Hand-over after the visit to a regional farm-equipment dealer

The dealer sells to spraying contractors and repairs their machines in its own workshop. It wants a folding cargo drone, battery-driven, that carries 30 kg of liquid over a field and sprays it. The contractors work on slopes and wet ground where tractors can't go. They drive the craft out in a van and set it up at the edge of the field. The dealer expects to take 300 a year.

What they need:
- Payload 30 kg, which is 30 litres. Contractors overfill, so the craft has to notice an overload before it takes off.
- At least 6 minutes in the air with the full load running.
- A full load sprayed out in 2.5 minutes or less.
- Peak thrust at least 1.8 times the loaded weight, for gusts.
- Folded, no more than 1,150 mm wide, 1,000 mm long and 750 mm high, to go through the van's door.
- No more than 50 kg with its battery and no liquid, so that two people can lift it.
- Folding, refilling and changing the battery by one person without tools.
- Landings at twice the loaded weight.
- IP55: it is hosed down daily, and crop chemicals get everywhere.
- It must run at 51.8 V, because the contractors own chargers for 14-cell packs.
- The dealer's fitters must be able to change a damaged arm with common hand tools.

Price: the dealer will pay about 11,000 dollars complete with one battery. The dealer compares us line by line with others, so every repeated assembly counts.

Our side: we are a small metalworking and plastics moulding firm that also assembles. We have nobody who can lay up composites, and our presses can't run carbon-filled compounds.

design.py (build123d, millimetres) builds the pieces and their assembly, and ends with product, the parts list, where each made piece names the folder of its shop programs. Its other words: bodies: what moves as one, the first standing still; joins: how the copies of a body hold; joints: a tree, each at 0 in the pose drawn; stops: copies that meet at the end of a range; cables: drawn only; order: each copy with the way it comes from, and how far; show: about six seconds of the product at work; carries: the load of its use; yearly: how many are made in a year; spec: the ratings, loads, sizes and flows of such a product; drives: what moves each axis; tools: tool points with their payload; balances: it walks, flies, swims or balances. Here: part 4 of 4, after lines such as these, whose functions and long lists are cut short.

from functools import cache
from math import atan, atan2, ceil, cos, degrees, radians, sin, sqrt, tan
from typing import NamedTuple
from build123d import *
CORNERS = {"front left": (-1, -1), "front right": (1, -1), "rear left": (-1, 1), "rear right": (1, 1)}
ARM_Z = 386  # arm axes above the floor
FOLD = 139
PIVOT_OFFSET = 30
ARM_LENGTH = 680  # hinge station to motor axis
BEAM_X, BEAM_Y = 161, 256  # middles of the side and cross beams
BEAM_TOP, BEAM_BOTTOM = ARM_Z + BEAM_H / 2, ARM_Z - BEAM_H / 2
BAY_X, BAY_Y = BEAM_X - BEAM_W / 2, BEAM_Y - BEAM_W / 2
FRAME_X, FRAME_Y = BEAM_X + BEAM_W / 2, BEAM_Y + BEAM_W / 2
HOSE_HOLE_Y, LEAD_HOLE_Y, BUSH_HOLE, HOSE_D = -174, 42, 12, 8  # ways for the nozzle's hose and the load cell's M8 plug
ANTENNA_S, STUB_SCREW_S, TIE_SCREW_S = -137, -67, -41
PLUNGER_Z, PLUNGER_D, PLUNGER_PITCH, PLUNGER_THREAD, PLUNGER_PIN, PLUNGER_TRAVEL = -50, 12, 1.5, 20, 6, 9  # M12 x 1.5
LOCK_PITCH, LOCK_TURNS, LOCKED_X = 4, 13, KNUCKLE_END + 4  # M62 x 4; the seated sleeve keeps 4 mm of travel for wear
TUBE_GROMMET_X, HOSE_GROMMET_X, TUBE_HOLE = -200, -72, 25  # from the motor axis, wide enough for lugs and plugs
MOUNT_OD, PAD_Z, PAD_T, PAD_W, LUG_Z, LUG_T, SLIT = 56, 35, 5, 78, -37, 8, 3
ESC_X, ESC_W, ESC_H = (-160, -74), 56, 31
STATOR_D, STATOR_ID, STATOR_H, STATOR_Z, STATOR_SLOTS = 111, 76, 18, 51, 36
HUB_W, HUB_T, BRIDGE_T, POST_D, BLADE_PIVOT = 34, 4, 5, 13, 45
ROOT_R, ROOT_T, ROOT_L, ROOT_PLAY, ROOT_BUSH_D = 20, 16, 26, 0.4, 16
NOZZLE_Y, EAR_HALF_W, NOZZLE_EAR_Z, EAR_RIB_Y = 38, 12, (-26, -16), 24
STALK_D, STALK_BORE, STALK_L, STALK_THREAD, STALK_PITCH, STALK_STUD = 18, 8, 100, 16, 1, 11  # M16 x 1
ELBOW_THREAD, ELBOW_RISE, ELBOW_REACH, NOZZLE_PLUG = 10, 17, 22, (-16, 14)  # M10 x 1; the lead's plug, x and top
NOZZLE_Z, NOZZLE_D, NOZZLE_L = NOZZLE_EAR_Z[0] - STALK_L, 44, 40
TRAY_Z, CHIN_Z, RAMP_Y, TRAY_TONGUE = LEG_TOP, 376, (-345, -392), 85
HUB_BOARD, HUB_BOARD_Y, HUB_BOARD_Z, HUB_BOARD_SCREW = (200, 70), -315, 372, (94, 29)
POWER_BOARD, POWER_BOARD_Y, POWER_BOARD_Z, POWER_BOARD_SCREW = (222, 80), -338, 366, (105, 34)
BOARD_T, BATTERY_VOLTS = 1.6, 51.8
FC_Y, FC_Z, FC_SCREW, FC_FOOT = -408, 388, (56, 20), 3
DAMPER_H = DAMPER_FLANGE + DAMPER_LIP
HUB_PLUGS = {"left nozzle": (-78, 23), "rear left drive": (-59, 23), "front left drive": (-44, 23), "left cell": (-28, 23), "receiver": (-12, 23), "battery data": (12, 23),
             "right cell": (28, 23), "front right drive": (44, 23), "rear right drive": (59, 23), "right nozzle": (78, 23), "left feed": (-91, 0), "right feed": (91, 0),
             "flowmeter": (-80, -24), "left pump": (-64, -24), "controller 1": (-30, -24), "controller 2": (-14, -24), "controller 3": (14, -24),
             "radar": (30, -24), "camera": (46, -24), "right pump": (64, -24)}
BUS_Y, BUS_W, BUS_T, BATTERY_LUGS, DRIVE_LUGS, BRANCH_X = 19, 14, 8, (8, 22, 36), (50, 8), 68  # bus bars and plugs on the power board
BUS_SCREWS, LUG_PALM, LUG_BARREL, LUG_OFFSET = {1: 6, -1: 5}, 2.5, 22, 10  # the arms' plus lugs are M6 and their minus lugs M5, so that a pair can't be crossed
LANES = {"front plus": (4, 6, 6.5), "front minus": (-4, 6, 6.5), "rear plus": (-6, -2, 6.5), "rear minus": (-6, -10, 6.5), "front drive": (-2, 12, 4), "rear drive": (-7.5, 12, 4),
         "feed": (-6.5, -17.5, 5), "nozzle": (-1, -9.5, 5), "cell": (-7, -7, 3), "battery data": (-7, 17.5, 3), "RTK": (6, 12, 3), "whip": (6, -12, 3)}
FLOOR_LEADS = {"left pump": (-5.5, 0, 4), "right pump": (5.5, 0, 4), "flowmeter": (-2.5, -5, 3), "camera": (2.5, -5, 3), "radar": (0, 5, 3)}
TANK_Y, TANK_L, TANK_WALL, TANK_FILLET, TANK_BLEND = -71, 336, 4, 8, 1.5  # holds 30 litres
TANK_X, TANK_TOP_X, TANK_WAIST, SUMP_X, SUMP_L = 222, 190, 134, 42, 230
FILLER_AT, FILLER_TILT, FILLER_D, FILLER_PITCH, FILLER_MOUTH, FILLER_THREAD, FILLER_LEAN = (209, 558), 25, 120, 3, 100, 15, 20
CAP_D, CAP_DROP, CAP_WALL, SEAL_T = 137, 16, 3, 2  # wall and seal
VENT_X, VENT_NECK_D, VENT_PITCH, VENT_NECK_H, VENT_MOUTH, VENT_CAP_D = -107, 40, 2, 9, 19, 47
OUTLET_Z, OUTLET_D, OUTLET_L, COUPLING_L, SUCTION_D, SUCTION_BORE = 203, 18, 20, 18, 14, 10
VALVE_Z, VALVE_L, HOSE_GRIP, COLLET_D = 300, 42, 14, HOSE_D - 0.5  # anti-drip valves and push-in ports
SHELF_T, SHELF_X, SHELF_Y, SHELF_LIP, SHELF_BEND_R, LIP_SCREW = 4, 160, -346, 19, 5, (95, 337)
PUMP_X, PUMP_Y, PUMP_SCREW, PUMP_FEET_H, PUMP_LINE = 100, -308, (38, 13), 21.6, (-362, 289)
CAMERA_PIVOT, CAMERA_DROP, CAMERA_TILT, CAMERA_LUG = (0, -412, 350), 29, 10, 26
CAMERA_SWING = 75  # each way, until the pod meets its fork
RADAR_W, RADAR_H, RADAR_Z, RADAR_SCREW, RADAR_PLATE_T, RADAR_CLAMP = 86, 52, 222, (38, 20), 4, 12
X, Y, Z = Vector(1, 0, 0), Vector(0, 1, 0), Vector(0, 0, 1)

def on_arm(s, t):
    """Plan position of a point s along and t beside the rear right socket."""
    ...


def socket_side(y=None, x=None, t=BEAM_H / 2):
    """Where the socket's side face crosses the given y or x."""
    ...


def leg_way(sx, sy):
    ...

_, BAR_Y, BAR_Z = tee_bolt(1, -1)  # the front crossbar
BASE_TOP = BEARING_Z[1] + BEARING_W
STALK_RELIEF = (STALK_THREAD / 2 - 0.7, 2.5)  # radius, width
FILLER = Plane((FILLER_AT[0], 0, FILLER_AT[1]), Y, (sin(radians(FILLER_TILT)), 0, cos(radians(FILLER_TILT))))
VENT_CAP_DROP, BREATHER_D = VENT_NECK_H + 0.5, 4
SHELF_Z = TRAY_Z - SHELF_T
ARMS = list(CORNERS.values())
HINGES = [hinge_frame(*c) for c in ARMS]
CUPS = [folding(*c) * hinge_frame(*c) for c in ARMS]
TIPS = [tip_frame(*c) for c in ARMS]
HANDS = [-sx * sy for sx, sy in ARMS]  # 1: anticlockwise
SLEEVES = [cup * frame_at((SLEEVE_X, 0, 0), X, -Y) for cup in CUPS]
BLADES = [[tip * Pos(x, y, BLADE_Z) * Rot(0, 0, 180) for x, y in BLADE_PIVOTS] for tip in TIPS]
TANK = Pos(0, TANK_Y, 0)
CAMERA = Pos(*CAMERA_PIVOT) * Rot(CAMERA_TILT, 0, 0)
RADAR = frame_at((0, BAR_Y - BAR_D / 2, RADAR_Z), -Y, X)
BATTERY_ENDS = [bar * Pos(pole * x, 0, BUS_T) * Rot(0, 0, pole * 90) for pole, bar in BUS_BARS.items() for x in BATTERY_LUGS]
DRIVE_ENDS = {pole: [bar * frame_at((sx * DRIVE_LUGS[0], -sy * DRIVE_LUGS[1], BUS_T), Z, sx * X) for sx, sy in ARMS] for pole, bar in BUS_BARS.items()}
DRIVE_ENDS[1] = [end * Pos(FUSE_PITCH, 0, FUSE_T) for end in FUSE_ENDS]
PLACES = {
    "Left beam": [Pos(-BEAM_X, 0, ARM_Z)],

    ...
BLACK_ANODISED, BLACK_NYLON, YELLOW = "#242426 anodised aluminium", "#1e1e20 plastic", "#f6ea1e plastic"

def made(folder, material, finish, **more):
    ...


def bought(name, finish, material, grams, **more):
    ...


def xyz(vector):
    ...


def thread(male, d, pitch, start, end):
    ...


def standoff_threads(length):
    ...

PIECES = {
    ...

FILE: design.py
    "Stator": bought("brushless outrunner motor set 111 x 18, 92 rpm/V, 51.8 V 3400 W, wound stator and magnet ring", "copper", "steel", 620),
    "Bearing outer ring": {"bought": "BEARING 6001"},
    "Bearing inner ring": {"bought": "BEARING 6001"},
    "Bearing spacer": made("bearing_spacer", "stainless steel 303", "stainless steel"),
    "Wave washer": bought("wave spring washer for bearing 6001, 27.6 x 23 x 0.3, 40 N", "stainless steel", "spring steel", 0.45, flexible=True),
    "Motor bell": made("motor_bell", "aluminium 6061-T6", BLACK_ANODISED),
    "Magnet ring": bought("brushless outrunner motor set 111 x 18, 92 rpm/V, 51.8 V 3400 W, wound stator and magnet ring", "blackened steel", "steel", 185),
    "Motor shaft": made("motor_shaft", "stainless steel 420", "stainless steel"),
    "Shaft shim": bought("shim ring 12 x 17 x 1, stainless steel", "stainless steel", "stainless steel", 0.9),
    "Shaft washer": bought("thick washer DIN 7349 M6, 6.4 x 17 x 3, stainless steel", "stainless steel", "stainless steel", 4.6),
    "Shaft screw": {"bought": "ISO7380 M6x12 A2 with locking patch"},
    "Propeller hub": made("propeller_hub", "aluminium 6061-T6", BLACK_ANODISED),
    "Blade washer": bought("ptfe washer 13.1 x 32 x 1, carbon-filled", "black plastic", "PTFE", 1.4),
    "Blade cushion": made("blade_cushion", "rubber EPDM", "black rubber"),
    "Anticlockwise blade": made("anticlockwise_blade", "PA6-GF30", "#3a3a3c plastic"),
    "Clockwise blade": made("clockwise_blade", "PA6-GF30", "#3a3a3c plastic"),
    "Anticlockwise core": made("anticlockwise_core", "PA6-GF30", "#3a3a3c plastic"),
    "Clockwise core": made("clockwise_core", "PA6-GF30", "#3a3a3c plastic"),
    "Blade bush": made("blade_bush", "stainless steel 303", "stainless steel"),
    "Propeller bridge": made("propeller_bridge", "aluminium 6061-T6", BLACK_ANODISED),
    "Hub screw": {"bought": "ISO7380 M4x35 A2 with locking patch", "finish": "blackened stainless steel"},
    "Post washer": bought("large washer ISO7093 M5, 15 x 1, stainless steel", "stainless steel", "stainless steel", 1.2),
    "Blade screw": {"bought": "ISO7380 M5x12 A2 with locking patch", "finish": "stainless steel"},
    "Nozzle stalk": made("nozzle_stalk", "aluminium 6061-T6", BLACK_ANODISED, threads=[thread(True, STALK_THREAD, STALK_PITCH, Z * (z + up * STALK_RELIEF[1]), Z * (z + up * STALK_STUD)) for z, up in ((0, -1), (STALK_L, 1))]),
    "Hose elbow": bought("swivel push-in elbow for 8 mm hose, M10 x 1 with sealing ring", "black plastic", "acetal (POM)", 9, threads=[thread(True, ELBOW_THREAD, 1, Z * 0, Z * -6)]),
    "Stalk seal": bought("flat sealing ring 8 x 14 x 2, EPDM rubber", "black rubber", "rubber EPDM", 0.25),
    "Nozzle motor": bought("centrifugal nozzle motor, brushless with driver and plug, 51.8 V 500 W, IP67", "black plastic", "PA6", 150, threads=[thread(False, STALK_THREAD, STALK_PITCH, Z * 0, Z * -(STALK_STUD + 2))]),
    "Nozzle rotor": bought("centrifugal nozzle motor, brushless with driver and plug, 51.8 V 500 W, IP67", "stainless steel", "steel", 100, threads=[thread(False, 4, 0.7, Z * (-NOZZLE_L - 8.8), Z * (3.2 - NOZZLE_L))]),
    "Spray disc": made("spray_disc", "acetal (POM)", "black plastic"),
    "Disc washer": bought("large washer ISO7093 M4, 12 x 1, stainless steel", "stainless steel", "stainless steel", 0.8),
    "Disc screw": {"bought": "ISO7380 M4x10 A2 with locking patch"},
    "Arm clip": made("arm_clip", "PA6-GF30", BLACK_NYLON),
    "Clip liner": made("clip_liner", "rubber EPDM", "black rubber"),
    "Clip screw": {"bought": "ISO4762 M4x8 A2 with locking patch", "finish": "blackened stainless steel"},
    "Leg seat": made("leg_seat", "PA6-GF30", BLACK_NYLON),
    "Mirrored leg seat": made("mirrored_leg_seat", "PA6-GF30", BLACK_NYLON),
    "Rear leg seat": made("rear_leg_seat", "PA6-GF30", BLACK_NYLON),
    "Limiter": bought("flanged compression limiter M5, 5.3 x 7.5 x 4, flange 11 x 1, stainless steel", "blackened stainless steel", "stainless steel", 1.3),
    "Seat screw": {"bought": "ISO4762 M5x14 A2 with locking patch", "finish": "blackened stainless steel"},
    "Hoop": made("hoop", "aluminium 6061-T6", BLACK_ANODISED),
    "Mirrored hoop": made("mirrored_hoop", "aluminium 6061-T6", BLACK_ANODISED),
    "Leg bolt": {"bought": "ISO4762 M4x40 A2", "finish": "blackened stainless steel"},
    "Leg nut": {"bought": "ISO10511 M4x0.7 A2", "finish": "blackened stainless steel"},
    "Front sleeve": bought("EPDM foam rubber tube 28 x 46, 200 long", "black rubber", "foam", 45),
    "Rear sleeve": bought("EPDM foam rubber tube 28 x 46, 180 long", "black rubber", "foam", 40),
    "Tee": made("tee", "aluminium 6061-T6", BLACK_ANODISED),
    "Tee bolt": {"bought": "ISO4762 M4x16 A2", "finish": "stainless steel"},
    "Tee nut": {"bought": "ISO10511 M4x0.7 A2", "finish": "stainless steel"},
    "Bar end": made("bar_end", "aluminium 6061-T6", BLACK_ANODISED),
    "Bar bolt": {"bought": "ISO7380 M3x25 A2", "finish": "blackened stainless steel"},
    "Bar nut": {"bought": "ISO10511 M3x0.5 A2", "finish": "blackened stainless steel"},
    "Crossbar": made("crossbar", "aluminium 6061-T6", BLACK_ANODISED),
    "Guide": made("guide", "aluminium 6063-T6", BLACK_ANODISED),
    "Guide screw": {"bought": "ISO7380 M4x8 A2 with locking patch"},
    "Plunger body": bought("index plunger M12x1.5, pin 6, travel 9, with spring and rest position", "blackened stainless steel", "stainless steel", 19, threads=[thread(True, PLUNGER_D, PLUNGER_PITCH, Z * 0, Z * -PLUNGER_THREAD)]),
    "Plunger pin": bought("index plunger M12x1.5, pin 6, travel 9, with spring and rest position", "black plastic", "stainless steel pin with a pa6 knob", 16),
    "Load cell": bought("single-point load cell 40 kg with overload stop and M8 plug, 5 V, IP67", "aluminium", "aluminium", 100),
    "Cell screw": {"bought": "ISO7380 M5x20 A2 with locking patch"},
    "Tank": made("tank", "HDPE", "#dededc plastic"),
    "Filler neck": made("filler_neck", "HDPE", "#dededc plastic", threads=[thread(True, FILLER_D, FILLER_PITCH, Z * -1, Z * -FILLER_THREAD)]),
    "Vent neck": made("vent_neck", "HDPE", "#dededc plastic", threads=[thread(True, VENT_NECK_D, VENT_PITCH, Z * -1, Z * -VENT_NECK_H)]),
    "Filler seal": made("filler_seal", "rubber EPDM", "black rubber"),
    "Filler cap": made("filler_cap", "PP", "black plastic", threads=[thread(False, FILLER_D, FILLER_PITCH, Z * 0, Z * -CAP_DROP)]),
    "Vent valve": bought("flanged duckbill valve 37 x 2, 4 mm bore, EPDM rubber", "black rubber", "rubber EPDM", 2.8),
    "Vent cap": made("vent_cap", "PP", "#c8c8c8 plastic", threads=[thread(False, VENT_NECK_D, VENT_PITCH, Z * 0, Z * -VENT_CAP_DROP)]),
    "Tank outlet": bought("self-closing quick coupling socket, 10 mm bore, with strainer and rubber bush for an 18 mm hole", "black rubber", "rubber", 14),
    "Coupling plug": bought("self-closing quick coupling plug, 10 mm bore, 12 mm hose tail, with EPDM O-ring", "black plastic", "PP", 5),
    "Battery": bought("smart lithium battery pack in a hard case, 14S 51.8 V 30 Ah, with two-pole plug, switch, protection circuit, fuse and thermistors", "#2c2c2e plastic", "PC", 10200),
    "Battery socket": bought("blade battery socket 60 V, 400 A continuous, 800 A for 10 s, anti-spark, with floating power and CAN contacts", "black plastic", "PA6", 250),
    "Receiver": bought("radio and video receiver 2.4 GHz, 12 V 5 W", BLACK_ANODISED, "aluminium", 60),
    "Deck screw": {"bought": "ISO4762 M4x10 A2 with locking patch"},
    "Nose tray": made("nose_tray", "PA6-GF30", BLACK_NYLON),
    "Tail tray": made("tail_tray", "PA6-GF30", BLACK_NYLON),
    "Ear screw": {"bought": "ISO7380 M4x8 A2 with locking patch", "finish": "stainless steel"},
    "Shelf screw": {"bought": "ISO7380 M4x12 A2 with locking patch", "finish": "blackened stainless steel"},
    "Tray screw": {"bought": "ISO7380 M4x8 A2 with locking patch"},
    "Canopy": made("canopy", "ASA", YELLOW),
    "Tail cover": made("tail_cover", "ASA", YELLOW),
    "Canopy seal": bought("self-adhesive closed-cell EPDM foam tape 2 x 5, 410 long", "black rubber", "foam", 0.7),
    "Tail seal": bought("self-adhesive closed-cell EPDM foam tape 2 x 5, 450 long", "black rubber", "foam", 0.7),
    "Nose lap seal": bought("self-adhesive closed-cell EPDM foam tape 2 x 4, 820 long", "black rubber", "foam", 1),
    "Tail lap seal": bought("self-adhesive closed-cell EPDM foam tape 2 x 4, 570 long", "black rubber", "foam", 0.7),
    "Nose bulkhead": made("nose_bulkhead", "foam", "black rubber"),
    "Tail bulkhead": made("tail_bulkhead", "foam", "black rubber"),
    "Cover insert": {"bought": "INSERT M4x8"},
    "Long standoff": bought("male-female hexagon standoff M4 x 90 + 6, 7 across flats, brass", "brass", "brass", 31, threads=standoff_threads(90)),
    "Short standoff": bought("male-female hexagon standoff M4 x 30 + 6, 7 across flats, brass", "brass", "brass", 10, threads=standoff_threads(30)),
    "Tail standoff": bought("male-female hexagon standoff M4 x 80 + 6, 7 across flats, brass", "brass", "brass", 28, threads=standoff_threads(80)),
    "Cover screw": {"bought": "ISO7380 M4x8 A2 with locking patch"},
    "Hub board": made("hub_board", "FR4", "green plastic"),
    "Power board": made("power_board", "FR4", "green plastic"),
    "Plus bar": made("plus_bar", "copper", "tin"),
    "Minus bar": made("minus_bar", "copper", "tin"),
    "Fuse terminal": made("fuse_terminal", "copper", "tin"),
    "Arm fuse": bought("slow bolt-down fuse 100 A, 70 V DC, M6 holes 30 apart", "black plastic", "PA6", 8),
    "Fuse washer": bought("washer ISO7089 M6, 12 x 1.6, stainless steel", "stainless steel", "stainless steel", 1),
    "Bus screw": {"bought": "ISO7380 M4x8 A2 with locking patch"},
    "Battery lug": bought("angled tube cable lug 16 mm2, M6, tinned copper", "tin", "copper", 10),
    "Plus lug": bought("tube cable lug 10 mm2, M6, tinned copper", "tin", "copper", 6),
    "Minus lug": bought("tube cable lug 10 mm2, M5, tinned copper", "tin", "copper", 6),
    "Lug screw": {"bought": "ISO4762 M6x10 A2 with locking patch"},
    "Small lug screw": {"bought": "ISO4762 M5x10 A2 with locking patch"},
    "Board screw": {"bought": "TAPPING 2.9x9.5 A2"},
    "Damper": bought("silicone damping grommet for an 8 mm hole, 4.5 x 10.5 x 11, 30 Shore A", "blue rubber", "silicone", 0.7),
    "Damper sleeve": bought("flanged grommet sleeve 3.2 x 4.5 x 11.4, flange 9 x 1, brass", "brass", "brass", 1.2),
    "Damper washer": bought("large washer ISO7093 M3, 9 x 0.8, stainless steel", "stainless steel", "stainless steel", 0.35),
    "Flight controller": bought("flight controller with two IMUs, barometer and dual RTK receiver, 12 V 8 W", "dark grey paint", "aluminium", 210),
    "Controller screw": {"bought": "TAPPING 2.9x19 A2"},
    "Floor grommet": bought("slit multi-hole rubber cable seal for a 20 mm hole, five leads", "black rubber", "rubber", 2.4),
    "RTK antenna": bought("helical RTK antenna 28 x 62, M10 x 1 stud", "black plastic", "ASA", 28, threads=[thread(True, 10, 1, Z * 0, Z * -9)]),
    "Whip antenna": bought("whip antenna 2.4 GHz, M10 x 1 stud", "black plastic", "TPE", 12, threads=[thread(True, 10, 1, Z * 0, Z * -9)]),
    "Blanking plug": bought("screw plug DIN908 M10x1, steel, hexagon socket 5", "blackened steel", "steel", 7, threads=[thread(True, 10, 1, Z * 0, Z * -8)]),
    "Pump shelf": made("pump_shelf", "aluminium 5052-H32", BLACK_ANODISED),
    "Lip screw": {"bought": "ISO7380 M3x6 A2 with locking patch", "finish": "stainless steel"},
    "Pump": bought("brushless spray pump with driver and check valve, 51.8 V 30 W, 8 L/min", "black plastic", "PA6", 380),
    "Pump screw": {"bought": "ISO4762 M3x25 A2 with locking patch", "finish": "blackened stainless steel"},
    "Flowmeter": bought("flowmeter tee 5 V, 12 and 10 mm hose tails", "black plastic", "PA6", 30),
    "Inlet hose": bought("silicone hose 10 x 16, 55 long", "#b4b4b4 rubber", "silicone", 7),
    "Left outlet hose": bought("polyurethane hose 6 x 8, 270 long", "black rubber", "TPU", 6),
    "Right outlet hose": bought("polyurethane hose 6 x 8, 270 long", "black rubber", "TPU", 6),
    "Drip valve": bought("in-line anti-drip check valve 0.2 bar, push-in for 8 mm hose at both ends, EPDM", "black plastic", "acetal (POM)", 9),
    "Hose bush": bought("push-in rubber cable bush, 12 mm hole, 8 mm bore", "black rubber", "rubber", 0.9),
    "Lead bush": bought("slit push-in rubber cable bush, 12 mm hole, 3 mm bore", "black rubber", "rubber", 1.1),
    "Camera fork": made("camera_fork", "aluminium 5052-H32", "#58585a anodised aluminium"),
    "Fork screw": {"bought": "TAPPING 2.9x9.5 A2"},
    "Camera": bought("FPV camera pod with two lamps, 12 V 8 W, IP67", "black plastic", "PC", 115),
    "Lamp window": bought("FPV camera pod with two lamps, 12 V 8 W, IP67", "#b8b8b8 plastic", "glass", 1.4),
    "Lens window": bought("FPV camera pod with two lamps, 12 V 8 W, IP67", "#b8b8b8 plastic", "glass", 1.1),
    "Camera bolt": {"bought": "ISO4762 M4x35 A2", "finish": "blackened stainless steel"},
    "Camera nut": {"bought": "ISO10511 M4x0.7 A2", "finish": "blackened stainless steel"},
    "Radar plate": made("radar_plate", "aluminium 6061-T6", BLACK_ANODISED),
    "Radar saddle": made("radar_saddle", "aluminium 6061-T6", BLACK_ANODISED),
    "Radar clamp screw": {"bought": "ISO4762 M3x20 A2 with locking patch", "finish": "blackened stainless steel"},
    "Radar": bought("obstacle radar 77 GHz, 12 V 2.5 W, CAN, IP67", "#222224 plastic", "PC", 90),
    "Radar screw": {"bought": "ISO7380 M3x10 A2 with locking patch", "finish": "stainless steel"},
}
NOZZLE_PIECES = ["Hose grommet", "Nozzle stalk", "Hose elbow", "Stalk seal", "Nozzle motor"]
DISC_PIECES = ["Nozzle rotor", "Spray disc", "Disc washer", "Disc screw"]
ARM_PIECES = ["Hinge cup", "Tube screw", "Tube grommet", "Controller saddle", "Motor mount", "Collar screw", "Saddle screw", "Speed controller", "Pad screw", "End cap",
              "Motor base", "Stator", "Bearing outer ring", "Wave washer", "Hinge bush", "Mount rivet"]
ROTOR_PIECES = ["Motor bell", "Magnet ring", "Motor shaft", "Bearing inner ring", "Shaft shim", "Shaft washer", "Shaft screw", "Propeller hub", "Blade washer",
                "Blade cushion", "Propeller bridge", "Hub screw", "Post washer", "Blade screw", "Bearing spacer"]


def every(name):
    return [f"{name}-{n + 1}" for n in range(len(PLACES[name]))]


def of(name, k):
    """The copies that belong to corner k."""
    each = len(PLACES[name]) // (2 if name in NOZZLE_PIECES + DISC_PIECES else 4)
    return every(name)[k * each:(k + 1) * each]


def one(name, k):
    return of(name, k)[0]


def place_of(copy):
    name, _, n = copy.rpartition("-")
    return PLACES[name][int(n) - 1]


def tube_of(k):
    return ["Left front tube-1", "Right front tube-1", "Left rear tube-1", "Right rear tube-1"][k]


def socket_of(k):
    return every(["Mirrored arm socket", "Arm socket"][k % 2])[k // 2]


def seat_of(k):
    return ["Leg seat-1", "Mirrored leg seat-1", *every("Rear leg seat")][k]


def hoop_of(k):
    return ["Mirrored hoop-1", "Hoop-1"][k % 2]


def foot_of(k):
    return (every("Front sleeve") + every("Rear sleeve"))[k]


def blades_of(k, piece="blade"):
    first = 2 * HANDS[:k].count(HANDS[k])
    return every(f"Anticlockwise {piece}" if HANDS[k] > 0 else f"Clockwise {piece}")[first:first + 2]


def way(frame, local):
    return (frame * Pos(*local)).position - frame.position


def hinge(name, on_body, moves, frame, axis=Z, **more):
    return {"name": name, "type": "hinge", "on": on_body, "moves": moves, "at": xyz(frame.position), "axis": xyz(way(frame, axis)), **more}


BLADE_STOP = round(degrees(atan(ROOT_PLAY / (HUB_W / 2))), 1)  # past square, where the root meets the hub's block
SPREAD = {f"{corner} fold": FOLD for corner in CORNERS}
BODIES, JOINTS, STOPS, DRIVES, JOINS = {"frame": ["Left beam-1"]}, [], [], [], []
for k, corner in enumerate(CORNERS):
    arm, fold, rotor = f"{corner} arm", f"{corner} fold", f"{corner} rotor"
    BODIES[arm] = [tube_of(k), *(c for name in ARM_PIECES + NOZZLE_PIECES for c in of(name, k))]
    BODIES[f"{corner} sleeve"] = [one("Lock sleeve", k), one("Thumb screw", k)]
    BODIES[f"{corner} bell"] = [c for name in ROTOR_PIECES for c in of(name, k)]
    JOINTS += [
        hinge(fold, "frame", arm, HINGES[k] * Pos(0, PIVOT_OFFSET, 0), -Z, range=[0, FOLD], holds_by=[one("Clip liner", k), tube_of(k)],
              **({"after": {list(SPREAD)[k - 2]: FOLD}} if k > 1 else {})),  # the front arms open first
        {**hinge(f"{corner} lock", arm, f"{corner} sleeve", SLEEVES[k], -Z, range=[0, 360 * LOCK_TURNS], after=SPREAD), "type": "screw", "pitch": LOCK_PITCH},
        hinge(rotor, arm, f"{corner} bell", TIPS[k] * Pos(0, 0, BASE_TOP), HANDS[k] * Z, after=SPREAD),
    ]
    STOPS += [{"joint": fold, "at": FOLD, "between": [one("Hinge cup", k), one("Hinge stub", k)]},
              {"joint": f"{corner} lock", "at": 360 * LOCK_TURNS, "between": [one("Lock sleeve", k), one("Hinge cup", k)]}]
    # 0.104 N m an ampere; a loaded hover takes 7.9 N m at 2,700 rpm, and the peak lifts twice the take-off weight at 3,800
    DRIVES += [{"joint": rotor, "by": [one("Stator", k), one("Magnet ring", k)], "rated": 9, "peak": 16, "speed": 23000, "brake": False}]
    for n, (blade, core, side) in enumerate(zip(blades_of(k), blades_of(k, "core"), (1, -1))):
        BODIES[f"{corner} blade {n + 1}"] = [blade, core, of("Blade bush", k)[n]]
        JOINS += [[shot, of("Blade bush", k)[n], "overmould"] for shot in (core, blade)] + [[blade, core, "overmould"]]
        JOINTS += [hinge(f"{corner} blade fold {n + 1}", f"{corner} bell", f"{corner} blade {n + 1}", BLADES[k][n], side * Z,
                         range=[-BLADE_STOP, 180 + BLADE_STOP], after=SPREAD, holds_by=[of("Blade washer", k)[n + 2], blade])]
        STOPS += [{"joint": f"{corner} blade fold {n + 1}", "at": 180 + BLADE_STOP, "between": [blade, one("Propeller hub", k)]}]
    if of("Spray disc", k):
        BODIES[f"{corner} disc"] = [one(name, k) for name in DISC_PIECES]
        JOINTS += [hinge(f"{corner} spray", arm, f"{corner} disc", place_of(one("Spray disc", k)), -Z)]
        # 8 litres a minute take 0.34 N m at 12,000 rpm
        DRIVES += [{"joint": f"{corner} spray", "by": [one("Nozzle motor", k), one("Nozzle rotor", k)], "rated": 0.38, "peak": 0.45, "speed": 72000, "brake": False}]
    JOINS += [[one(a, k), one(b, k), how] for a, b, how in (
        ("Stator", "Motor base", "glue"), ("Magnet ring", "Motor bell", "glue"), ("Motor shaft", "Motor bell", "press"), ("Clip liner", "Arm clip", "glue"))]
    JOINS += [[one("Hinge stub", k), socket_of(k), "glue"]] + [[bush, one("Hinge cup", k), "press"] for bush in of("Hinge bush", k)]
    JOINS += [[one(name, k), tube_of(k), how] for name, how in (("Hinge cup", "glue"), ("End cap", "glue"), ("Motor mount", "clamp"), ("Controller saddle", "clamp"))]
    JOINS += [[one("Bearing outer ring", k), one("Motor base", k), "press"]] + [[ring, one("Motor shaft", k), "press"] for ring in of("Bearing inner ring", k)]
    JOINS += [[foot_of(k), hoop_of(k), "press"], [one("Tee", k), hoop_of(k), "clamp"]] + [[rivet, tube_of(k), "stake"] for rivet in of("Mount rivet", k)]
for k, latch in enumerate(f"{side} {load} latch" for load in ("tank", "battery") for side in ("left", "right")):
    pair = [one("Plunger pin", k), one("Plunger body", k)]
    BODIES[f"{latch} pin"] = pair[:1]
    JOINTS += [{**hinge(latch, "frame", f"{latch} pin", place_of(pair[0]), range=[0, PLUNGER_TRAVEL], holds_by=pair), "type": "slide"}]
    STOPS += [{"joint": latch, "at": end, "between": pair} for end in (0, PLUNGER_TRAVEL)]
BODIES["camera"] = ["Camera-1", *every("Lamp window"), "Lens window-1"]
JOINTS += [hinge("camera tilt", "frame", "camera", CAMERA, X, range=[-CAMERA_SWING - CAMERA_TILT, CAMERA_SWING - CAMERA_TILT], holds_by=["Camera fork-1", "Camera-1"])]
STOPS += [{"joint": "camera tilt", "at": end, "between": ["Camera-1", "Camera fork-1"]} for end in JOINTS[-1]["range"]]
JOINS += [[insert, "Canopy-1" if n < 4 else "Tail cover-1", "press"] for n, insert in enumerate(every("Cover insert"))]  # knurled and heat-set
JOINS += [["Tank-1", cell, "rests"] for cell in every("Load cell")] + [[neck, "Tank-1", "weld"] for neck in ("Filler neck-1", "Vent neck-1")]
# hoses sit on barbed tails or in the collets of push-in fittings
JOINS += [[hose, part, "press"] for hose, pump in zip(every("Inlet hose"), every("Pump")) for part in (pump, "Flowmeter-1")]
OUTLET_HOSES = ["Left outlet hose-1", "Right outlet hose-1"]
JOINS += [[hose, part, "press"] for hose, *ends in zip(OUTLET_HOSES, every("Pump"), every("Drip valve")) for part in ends]
JOINS += [[bush, beam, "press"] for name in ("Lead bush", "Hose bush") for bush, beam in zip(every(name), ("Left beam-1", "Right beam-1"))]
JOINS += [[pin, every("Corner plate")[n // 4], "press"] for n, pin in enumerate(every("Plate pin"))] + [[damper, "Flight controller-1", "snap"] for damper in every("Damper")]
JOINS += [[f"{seal}-1", seat, "glue"] for seal, seat in (("Canopy seal", "Cross beam-1"), ("Nose bulkhead", "Cross beam-1"), ("Nose lap seal", "Nose tray-1"),
                                                         ("Tail seal", "Cross beam-2"), ("Tail bulkhead", "Cross beam-2"), ("Tail lap seal", "Tail tray-1"))]
JOINS += [["Coupling plug-1", "Tank outlet-1", "press"]]  # on its O-ring, under the socket's latch
JOINS += [["Tank outlet-1", "Tank-1", "press"], ["Floor grommet-1", "Nose tray-1", "snap"], ["Battery-1", "Battery socket-1", "snap"], ["Radar saddle-1", "Crossbar-1", "clamp"]]


def put(names, toward, travel):
    return [{"put": names if isinstance(names, list) else [names], "from": xyz(toward), "travel": travel}]


def fit(names, travel=30, local=Z):
    """Each copy comes in along its own axis; those that come the same way share a step."""
    steps = {}
    for copy in names if isinstance(names, list) else [names]:
        steps.setdefault(tuple(xyz(way(place_of(copy), local))), []).append(copy)
    return [step for toward, group in steps.items() for step in put(group, toward, travel)]


def first(name):
    return [{"put": [name]}]


def aside(name, steps):
    return [{"group": name, "steps": steps}]


def motor_steps(k):
    up = way(TIPS[k], Z)
    rings = list(zip(of("Bearing outer ring", k), of("Bearing inner ring", k)))
    bell = first(one("Motor bell", k)) + put(one("Magnet ring", k), -up, 40) + put(one("Motor shaft", k), up, 45) + put(one("Shaft shim", k), -up, 40)
    return aside(f"motor {k + 1}", first(one("Motor base", k)) + put(list(rings[0]), -up, 25) + fit(of("Bearing spacer", k), 25) + fit(of("Wave washer", k), 12)
                 + put(list(rings[1]), up, 20) + put(one("Stator", k), up, 35) + aside(f"bell {k + 1}", bell) + put(f"@bell {k + 1}", up, 45) + fit(of("Shaft washer", k), 15) + fit(of("Shaft screw", k)))


def arm_steps(k):
    out, up = way(TIPS[k], X), way(TIPS[k], Z)
    steps = first(one("Hinge cup", k)) + fit(of("Hinge bush", k), 12) + put(one("Lock sleeve", k), out, 105) + fit(of("Thumb screw", k)) + put(tube_of(k), out, 90) + fit(of("Tube screw", k))
    steps += fit(of("Tube grommet", k), 10) + put(one("Controller saddle", k), out, 190) + fit(of("Hose grommet", k), 10) + put(one("Motor mount", k), out, 90)
    steps += fit(of("Mount rivet", k), 10) + fit(of("Collar screw", k) + of("Saddle screw", k)) + fit(of("End cap", k), 15)
    steps += put(one("Speed controller", k), up, 20) + motor_steps(k) + put(f"@motor {k + 1}", up, 20) + fit(of("Pad screw", k), 15)
    if of("Nozzle stalk", k):
        steps += put(one("Nozzle stalk", k), -up, 12) + fit(of("Hose elbow", k), 8) + put(one("Stalk seal", k), -up, 5)
        steps += put([one("Nozzle motor", k), one("Nozzle rotor", k)], -up, 12) + put(one("Spray disc", k), -up, 12) + fit(of("Disc washer", k), 5) + fit(of("Disc screw", k), 15)
    washers = of("Blade washer", k)
    steps += put(one("Propeller hub", k), up, 10) + put(washers[:2], up, 25)
    for blade, core, bush in zip(blades_of(k), blades_of(k, "core"), of("Blade bush", k)):
        steps += aside(blade.lower(), first(bush) + put(core, up, 20) + put(blade, up, 20)) + put(f"@{blade.lower()}", up, 25)
    steps += put(washers[2:], up, 10)
    steps += put(of("Blade cushion", k), up, 10) + put(one("Propeller bridge", k), up, 10) + fit(of("Hub screw", k), 40) + fit(of("Post washer", k), 5) + fit(of("Blade screw", k))
    return (aside(f"arm {k + 1}", steps) + put(f"@arm {k + 1}", way(CUPS[k], -Y), 70) + fit(of("Pivot barrel", k), 75) + fit(of("Pivot screw", k), 15))


def gear_steps(side):
    steps = first(hoop_of(side))
    for k in (side, side + 2):
        up = -leg_way(*ARMS[k])
        steps += [{"put": [foot_of(k)], "along": hoop_of(side)}] + put(one("Tee", k), up, 155) + put(seat_of(k), up, 55)
        steps += fit(of("Leg bolt", k), 50) + fit(of("Leg nut", k), 12)
    return aside(f"gear {side + 1}", steps) + put(f"@gear {side + 1}", -Z, 30)


def crossbar_steps(end):
    ends = (2 * end, 2 * end + 1)
    steps = first(f"Crossbar-{end + 1}") + [s for k in ends for s in fit(of("Bar end", k), 25, -Z) + fit(of("Bar bolt", k)) + fit(of("Bar nut", k), 10)]
    down = leg_way(*ARMS[ends[0]]) + leg_way(*ARMS[ends[1]])
    return aside(f"crossbar {end + 1}", steps) + put(f"@crossbar {end + 1}", down.normalized(), 40)


ORDER = first("Left beam-1") + put("Cross beam-1", -Y, 20) + put("Cross beam-2", Y, 20) + put("Right beam-1", X, 40)
for k in range(4):
    ORDER += aside(f"socket {k + 1}", first(socket_of(k)) + fit(of("Hinge stub", k), 60, X) + fit(of("Stub screw", k), 15)
                   + fit(of("Tie mount", k), 125, X) + fit(of("Tie screw", k), 20)) + put(f"@socket {k + 1}", way(HINGES[k], X), 60)
ORDER += put(every("Corner plate")[:4], Z, 10) + put(every("Corner plate")[4:], -Z, 10) + fit(every("Plate pin"), 12) + fit(every("Plate screw"), 15)
ORDER += fit(every("Blanking plug"), 12) + fit(every("Guide"), 22, Y) + fit(every("Guide screw"), 12) + fit(every("Load cell"), 10) + fit(every("Cell screw"))
ORDER += [step for k in range(4) for step in fit(of("Plunger body", k) + of("Plunger pin", k))]
ORDER += fit(every("Arm clip"), 20, X) + fit(every("Clip screw"), 12) + fit(every("Clip liner"), 18)
ORDER += fit(every("Hose bush"), 12) + fit(every("Lead bush"), 10)
ORDER += fit(["Battery socket-1", "Receiver-1"], 10) + fit(every("Deck screw"), 15) + fit(["Canopy seal-1", "Tail seal-1"], 40) + put("Nose bulkhead-1", -Y, 20) + put("Tail bulkhead-1", Y, 20)
ORDER += aside("nose", first("Nose tray-1") + put("Nose lap seal-1", -Y, 220) + fit("Floor grommet-1", 10) + fit("Hub board-1", 20) + fit(every("Board screw")[:6], 15)
               + aside("controller", first("Flight controller-1") + fit(every("Damper"), 10) + fit(every("Damper sleeve"), 14, -Z)) + put("@controller", Z, 10)
               + fit(every("Damper washer"), 5) + fit(every("Controller screw"), 22) + fit("Camera fork-1", 10, -Z) + fit(every("Fork screw"), 15)) + put("@nose", -Y, 40)
ORDER += aside("tail", first("Tail tray-1") + put("Tail lap seal-1", Y, 120) + aside("bus", first("Power board-1") + fit(["Plus bar-1", "Minus bar-1", *every("Fuse terminal")], 10) + fit(every("Bus screw"), 10))
               + put("@bus", Z, 25) + fit(every("Board screw")[6:], 15)) + put("@tail", Y, 40) + fit(every("Ear screw"), 10)
ORDER += fit(every("Arm fuse"), 10) + fit(every("Battery lug") + every("Plus lug") + every("Minus lug") + every("Fuse washer"), 12) + fit(every("Lug screw") + every("Small lug screw"), 25)
ORDER += gear_steps(0) + gear_steps(1) + fit(every("Limiter"), 8) + fit(every("Seat screw"), 18)
ORDER += aside("pumps", aside("pump line", first("Flowmeter-1") + fit(every("Inlet hose"), 20) + put("Pump-1", -X, 20) + put("Pump-2", X, 20)) + first("@pump line")
               + put("Pump shelf-1", Z, 25) + fit(every("Pump screw") + every("Lip screw")) + put(OUTLET_HOSES[0], -X, 20) + put(OUTLET_HOSES[1], X, 20) + fit(every("Drip valve"), 16))
ORDER += put("@pumps", -Z, 30) + fit(every("Shelf screw") + every("Tray screw"), 15)
ORDER += crossbar_steps(0) + crossbar_steps(1) + fit(every("Tee bolt"), 20) + fit(every("Tee nut"), 10)
ORDER += put("Radar plate-1", -Y, 10) + put("Radar saddle-1", Y, 20) + fit(every("Radar clamp screw"), 25) + fit("Radar-1", 10) + fit(every("Radar screw"), 15)
ORDER += put(BODIES["camera"], -Z, 20) + fit("Camera bolt-1", 40) + fit("Camera nut-1", 10) + fit(every("RTK antenna"), 12) + fit(every("Whip antenna"), 12)
for k in range(4):
    ORDER += arm_steps(k)
for cover, ends, standoffs in (("Canopy", slice(4), every("Long standoff") + every("Short standoff")), ("Tail cover", slice(4, 8), every("Tail standoff"))):
    ORDER += aside(cover.lower(), first(f"{cover}-1") + fit(every("Cover insert")[ends], 10) + fit(standoffs, 10, -Z)) + put(f"@{cover.lower()}", Z, 100) + fit(every("Cover screw")[ends], 12)
ORDER += aside("tank", first("Tank-1") + fit(["Filler neck-1", "Vent neck-1"], 10) + fit("Tank outlet-1", 12) + fit("Filler seal-1", 5) + fit("Filler cap-1", 20) + fit("Vent valve-1", 15) + fit("Vent cap-1", 12))
for load, travel, pins in (("@tank", 260, every("Plunger pin")[:2]), ("Battery-1", 280, every("Plunger pin")[2:])):  # with the plungers drawn back
    ORDER += [{**put(load, Z, travel)[0], "aside": {pin: xyz(way(place_of(pin), Z) * PLUNGER_TRAVEL) for pin in pins}}]
ORDER += fit("Coupling plug-1", 18)

BEND = 3.3  # radius of the cables' bends, in diameters
RED, BLACK = "#8c1c18 rubber", "black rubber"
PLUG_Z, LOOP_Z, BAY_TURN = HUB_BOARD_Z + BOARD_T + 12, HUB_BOARD_Z + 44, FRAME_Y + 21
# An arm's leads and hose run in a black braided sleeve, tied at the stub's screw and at the tube's grommet. They are cut for the folded arm;
# as it opens, 70 mm slide into the tube, where their waves deepen from 4 to 12 mm
WAVES = [(x, 4 * (-1) ** n) for n, x in enumerate(range(-560, -300, 50))]


def cable(d, finish, *stretches):
    """Each stretch is a body and the corners of the cable's run on it; between two stretches the cable hangs free."""
    through, r = [], BEND * d
    for body, corners in stretches:
        points = [Vector(p) for p in corners]
        ways = [(b - a).normalized() for a, b in zip(points, points[1:])]
        spots = [(points[0], ways[0])]
        for corner, before, after in zip(points[1:], ways, ways[1:]):
            angle, inward = radians(before.get_angle(after)), (after - before * before.dot(after)).normalized()
            start, steps = corner - before * r * tan(angle / 2), ceil(angle / 1.6)
            for a in (angle * n / steps for n in range(steps + 1)):
                spots.append((start + before * r * sin(a) + inward * r * (1 - cos(a)), before * cos(a) + inward * sin(a)))
        through += [[body, xyz(spot), xyz(heading)] for spot, heading in [*spots, (points[-1], ways[-1])]]
    return {"d": d, "finish": finish, "through": through}


def at_tip(k, *points):
    return [(TIPS[k] * Pos(*point)).position for point in points]


def in_socket(k, s, t, z):
    """t counts toward the cross beam."""
    (sx, sy), (x, y) = ARMS[k], on_arm(s, t)
    return sx * x, sy * y, ARM_Z + z


def in_beam(side, lane, y):
    return side * (BEAM_X + lane[0]), y, ARM_Z + lane[1]


def side_turn(k, lane, t):
    """Where a lane of the side beam meets a lane of the socket."""
    return in_beam(ARMS[k][0], lane, ARMS[k][1] * socket_side(x=BEAM_X + lane[0], t=t)[1])


def up_arm(k, lead_in, lane, t, lead_out):
    """From the frame through socket, hinge and tube."""
    y, z = ARMS[k][0] * ARMS[k][1] * t, lane[1]
    in_tube = [(6 - ARM_LENGTH, y, z), (70 - ARM_LENGTH, y, z), *((x, y, z + wave) for x, wave in WAVES)]
    return (("frame", [*lead_in, side_turn(k, lane, t), in_socket(k, -6, t, z)]), (f"{list(CORNERS)[k]} arm", at_tip(k, *in_tube, *lead_out)))


def hub_plug(name, loop=LOOP_Z):
    """From the plug up to the height of the loops."""
    x, y = HUB_PLUGS[name]
    return [(x, HUB_BOARD_Y + y, PLUG_Z), (x, HUB_BOARD_Y + y, loop)]


def from_hub(name, side, lane):
    return [*hub_plug(name), (side * 114, -BAY_TURN, LOOP_Z - 8), in_beam(side, lane, -BAY_TURN)]


def through_floor(name, *below, then=()):
    x, y, d = FLOOR_LEADS[name]
    return cable(d, BLACK, ("frame", [*hub_plug(name), *[(x, HUB_BOARD_Y + y, z) for z in (LOOP_Z, TRAY_Z - 30)], *below]), *then)


def arm_cables(k):
    (sx, _), corner = ARMS[k], list(CORNERS)[k]
    end, tube_x, esc_x = corner.split()[0], TUBE_GROMMET_X, ESC_X[0]
    cables = []
    for pole, name in ((1, "plus"), (-1, "minus")):
        lane, lug = LANES[f"{end} {name}"], DRIVE_ENDS[pole][k]
        lead_in = [*((lug * Pos(x, 0, LUG_PALM + 1.5)).position for x in (LUG_BARREL, 2 * LUG_BARREL)), in_beam(sx, lane, (lug.position.Y - POWER_BOARD_Y) / 2)]
        cables += [cable(lane[2], BLACK, *up_arm(k, lead_in, lane, -3.4 * pole * (end == "front"), [(x, 3.4 * pole * sx, z) for x, z in ((tube_x - 10, 6), (tube_x + 13, 44), (esc_x, 44))]))]
    lane = LANES[f"{end} drive"]
    cables += [cable(lane[2], BLACK, *up_arm(k, from_hub(f"{corner} drive", sx, lane), lane, 0, [(tube_x - 13.5, 0, 11), (tube_x + 9.5, 0, 49.5), (esc_x, 0, 49.5)]))]
    return cables + [cable(5.5, BLACK, (f"{corner} arm", at_tip(k, (ESC_X[1], y, PAD_Z + 6), (-54, y, PAD_Z + 6), (-46, y, STATOR_Z - 5)))) for y in (-7, 0, 7)]


def side_cables(k):
    side, hand = ARMS[k][0], ("left", "right")[k]
    nozzle, cell, feed, y = LANES["nozzle"], LANES["cell"], LANES["feed"], -side * NOZZLE_Y

    def to_nozzle(z, x):
        return [(HOSE_GROMMET_X - 15, 0, z), (HOSE_GROMMET_X + 8, y, z), (x, y, z)]

    from_valve = [(side * BEAM_X, HOSE_HOLE_Y, VALVE_Z + VALVE_L - HOSE_GRIP)]
    to_elbow = to_nozzle(NOZZLE_EAR_Z[0] + STALK_STUD + ELBOW_RISE, HOSE_GRIP - ELBOW_REACH)
    to_plug = [*to_nozzle(-5, -45), (NOZZLE_PLUG[0], y, -45), (NOZZLE_PLUG[0], y, NOZZLE_Z + NOZZLE_PLUG[1])]
    to_cell = [in_beam(side, cell, LEAD_HOLE_Y - 30), in_beam(side, (0, cell[1]), LEAD_HOLE_Y), (side * BEAM_X, LEAD_HOLE_Y, BEAM_TOP + 11), (side * BEAM_X, LEAD_HOLE_Y - 16, BEAM_TOP + 10)]
    from_branch = [*((side * BRANCH_X, -POWER_BOARD_Y, POWER_BOARD_Z + z) for z in (12, 44)), (side * 100, BAY_TURN, ARM_Z + 14), (side * 125, BAY_TURN, ARM_Z - 4), in_beam(side, feed, BAY_TURN)]
    to_hub = [in_beam(side, feed, -BAY_TURN), (side * 128, -BAY_TURN, ARM_Z), (side * 122, -BAY_TURN - 4, LOOP_Z), *hub_plug(f"{hand} feed")[::-1]]
    cables = [cable(HOSE_D, BLACK, *up_arm(k, from_valve, (0, -2), 3, to_elbow)),
              cable(nozzle[2], BLACK, *up_arm(k, from_hub(f"{hand} nozzle", side, nozzle), nozzle, 3, to_plug)),
              cable(cell[2], BLACK, ("frame", from_hub(f"{hand} cell", side, cell) + to_cell)),
              cable(feed[2], RED, ("frame", from_branch + to_hub)),
              through_floor(f"{hand} pump", (side * 40, -326, SHELF_Z - 46), (side * (PUMP_X - 28), -326, SHELF_Z - 46))]
    for up, lane, end in ((1, LANES["RTK"], [(side * 100, -340, LOOP_Z + 12), (side * 36, -345, FC_Z + DAMPER_H + 12), (side * 36, FC_Y + 35, FC_Z + DAMPER_H + 12)]),
                          (-1, LANES["whip"], [(side * 100, -FRAME_Y - 16, BEAM_TOP + 10), (side * 30, -FRAME_Y - 16, BEAM_TOP + 10), (side * 30, -BEAM_Y - 13, BEAM_TOP + 10)])):
        cables += [cable(lane[2], BLACK, ("frame", [in_socket(k, ANTENNA_S, 0, up * 26), in_socket(k, ANTENNA_S, 0, up * 15), in_socket(k, ANTENNA_S - 17, 7, lane[1]), side_turn(k, lane, 7),
                                                    in_beam(side, lane, -FRAME_Y - 16), (side * 128, -FRAME_Y - 16, ARM_Z + lane[1] + 8), *end]))]
    return cables


# Rails
#   51.8 V: battery (own switch, fuse and protection) -> 400 A socket -> three 16 mm2 leads a pole -> two 112 mm2 bus bars; 235 A in a loaded hover, 590 A for seconds
#   51.8 V feeds, left and right: power board, 20 A fuse -> four 16 AWG cores with latched plugs in that side's beam -> hub board; 12 A each, 15 A at most
#   12 V: three 100 V, 1.25 A step-down converters on the hub board, one on the left feed and two on the right; 5 V: regulator on the hub board, 0.1 A
# Loads and inputs
#   four rotor motors (53 A in hover, 141 A for seconds): three 6 mm2 phase leads from each arm's speed controller, which has an 8 AWG silicone pair bolted to the bus bars, its plus lead behind a slow 100 A fuse,
#     and a CAN and pulse lead from the hub board; no brakes, and the rotor's position is read from the phases
#   two nozzle motors (10 A, 13 A at most; 15 A fuse) and two pumps (0.6 A; 4 A fuse): own drivers, each with a 51.8 V and pulse lead from the hub board
#   flight controller and receiver (1.1 A): 12 V from one converter of each feed, through diodes; RTK antennas by coax to the flight controller, whips to the receiver
#   camera, radar and the 5 V regulator (0.9 A): 12 V from the third converter, each through its own fuse
#   load cells and flowmeter: 5 V, read on the hub board; battery data: CAN lead in the left beam
#   stop: the remote disarm cuts all drives, and the battery's switch cuts the supply
CABLES = [c for k in range(4) for c in arm_cables(k)] + side_cables(0) + side_cables(1)
CABLES += [cable(7.5, RED if x > 0 else BLACK, ("frame", [(x, BAY_Y + 41, BEAM_TOP + 10), (x, y, BEAM_TOP + 10), (x, y, z)]))
           for x, y, z in [(lug * Pos(LUG_OFFSET, 0, LUG_BARREL)).position for lug in BATTERY_ENDS]]
CABLES += [cable(4.5, BLACK, ("frame", [*hub_plug(f"controller {n + 1}", FC_Z + DAMPER_H + 12), (x, FC_Y + 35, FC_Z + DAMPER_H + 12)])) for n, x in enumerate((-18, 0, 18))]

CABLES += [
    cable(3, BLACK, ("frame", [*from_hub("battery data", -1, LANES["battery data"]), in_beam(-1, LANES["battery data"], FRAME_Y + 16),
                               (-100, FRAME_Y + 28, BEAM_TOP + 4), (-43, FRAME_Y + 28, BEAM_TOP + 10), (-43, BAY_Y + 41, BEAM_TOP + 10)])),
    cable(4, BLACK, ("frame", [*hub_plug("receiver", BEAM_TOP + 10), (HUB_PLUGS["receiver"][0], -BEAM_Y - 13, BEAM_TOP + 10)])),
    through_floor("flowmeter", (0, PUMP_LINE[0], TRAY_Z - 30), (0, PUMP_LINE[0], PUMP_LINE[1] + 14)),
    through_floor("radar", (14, BAR_Y + 18, PUMP_LINE[1]), (14, BAR_Y + 18, RADAR_Z - 10), (66, BAR_Y + 18, RADAR_Z - 10),
                  *[(RADAR * Pos(x, -10, RADAR_PLATE_T + 5)).position for x in (66, RADAR_W / 2 + 8)]),
    through_floor("camera", (12, SHELF_Y - 10, TRAY_Z - 30), then=[("camera", [(CAMERA * Pos(12, y, -CAMERA_DROP)).position for y in (20, 16)])]),
    cable(SUCTION_D, "#d0d0d0 rubber", ("frame", [(0, TANK_Y - SUMP_L / 2 - OUTLET_L - COUPLING_L, OUTLET_Z), (0, -258, OUTLET_Z), (0, -308, PUMP_LINE[1]), (0, PUMP_LINE[0] + 26, PUMP_LINE[1])])),
]


BLADE_FOLDS = [joint["name"] for joint in JOINTS if "blade" in joint["name"]]
product = {
    "name": "Folding cargo and spraying quadcopter",
    "yearly": 300,
    "pieces": PIECES,
    "bodies": BODIES,
    "joins": JOINS,
    "joints": JOINTS,
    "stops": STOPS,
    "drives": DRIVES,
    "cables": CABLES,
    "order": ORDER,
    "balances": True,
    "tools": [{"on": "Tank-1", "at": [0, TANK_Y, ARM_Z], "payload_kg": 30}],
    "carries": [{"on": ["Tank-1"], "newtons": 300}],
    "spec": {"grams": 40000, "volts": BATTERY_VOLTS,
             "ip": 55,  # both bays are sealed all round; beams and arms are wet rooms that drain at the hinges
             "flows": [{"of": "water", "bar": 0.04, "in": xyz((TANK * Location(FILLER) * Pos(0, 0, -8)).position), "out": [0, TANK_Y - SUMP_L / 2 - 20, OUTLET_Z], "bore": SUCTION_BORE - 1}]},
    "show": [
        {"move": {f"{corner} fold": FOLD for corner in list(CORNERS)[:2]}, "seconds": 1},
        {"move": {f"{corner} fold": FOLD for corner in list(CORNERS)[2:]}, "seconds": 1},
        {"move": {**{f"{corner} lock": 360 * LOCK_TURNS for corner in CORNERS}, **{name: 90 for name in BLADE_FOLDS}}, "seconds": 1.5},
        {"move": {**{drive["joint"]: 1800 for drive in DRIVES}, "camera tilt": 35}, "seconds": 3, "steady": True},
    ],
}
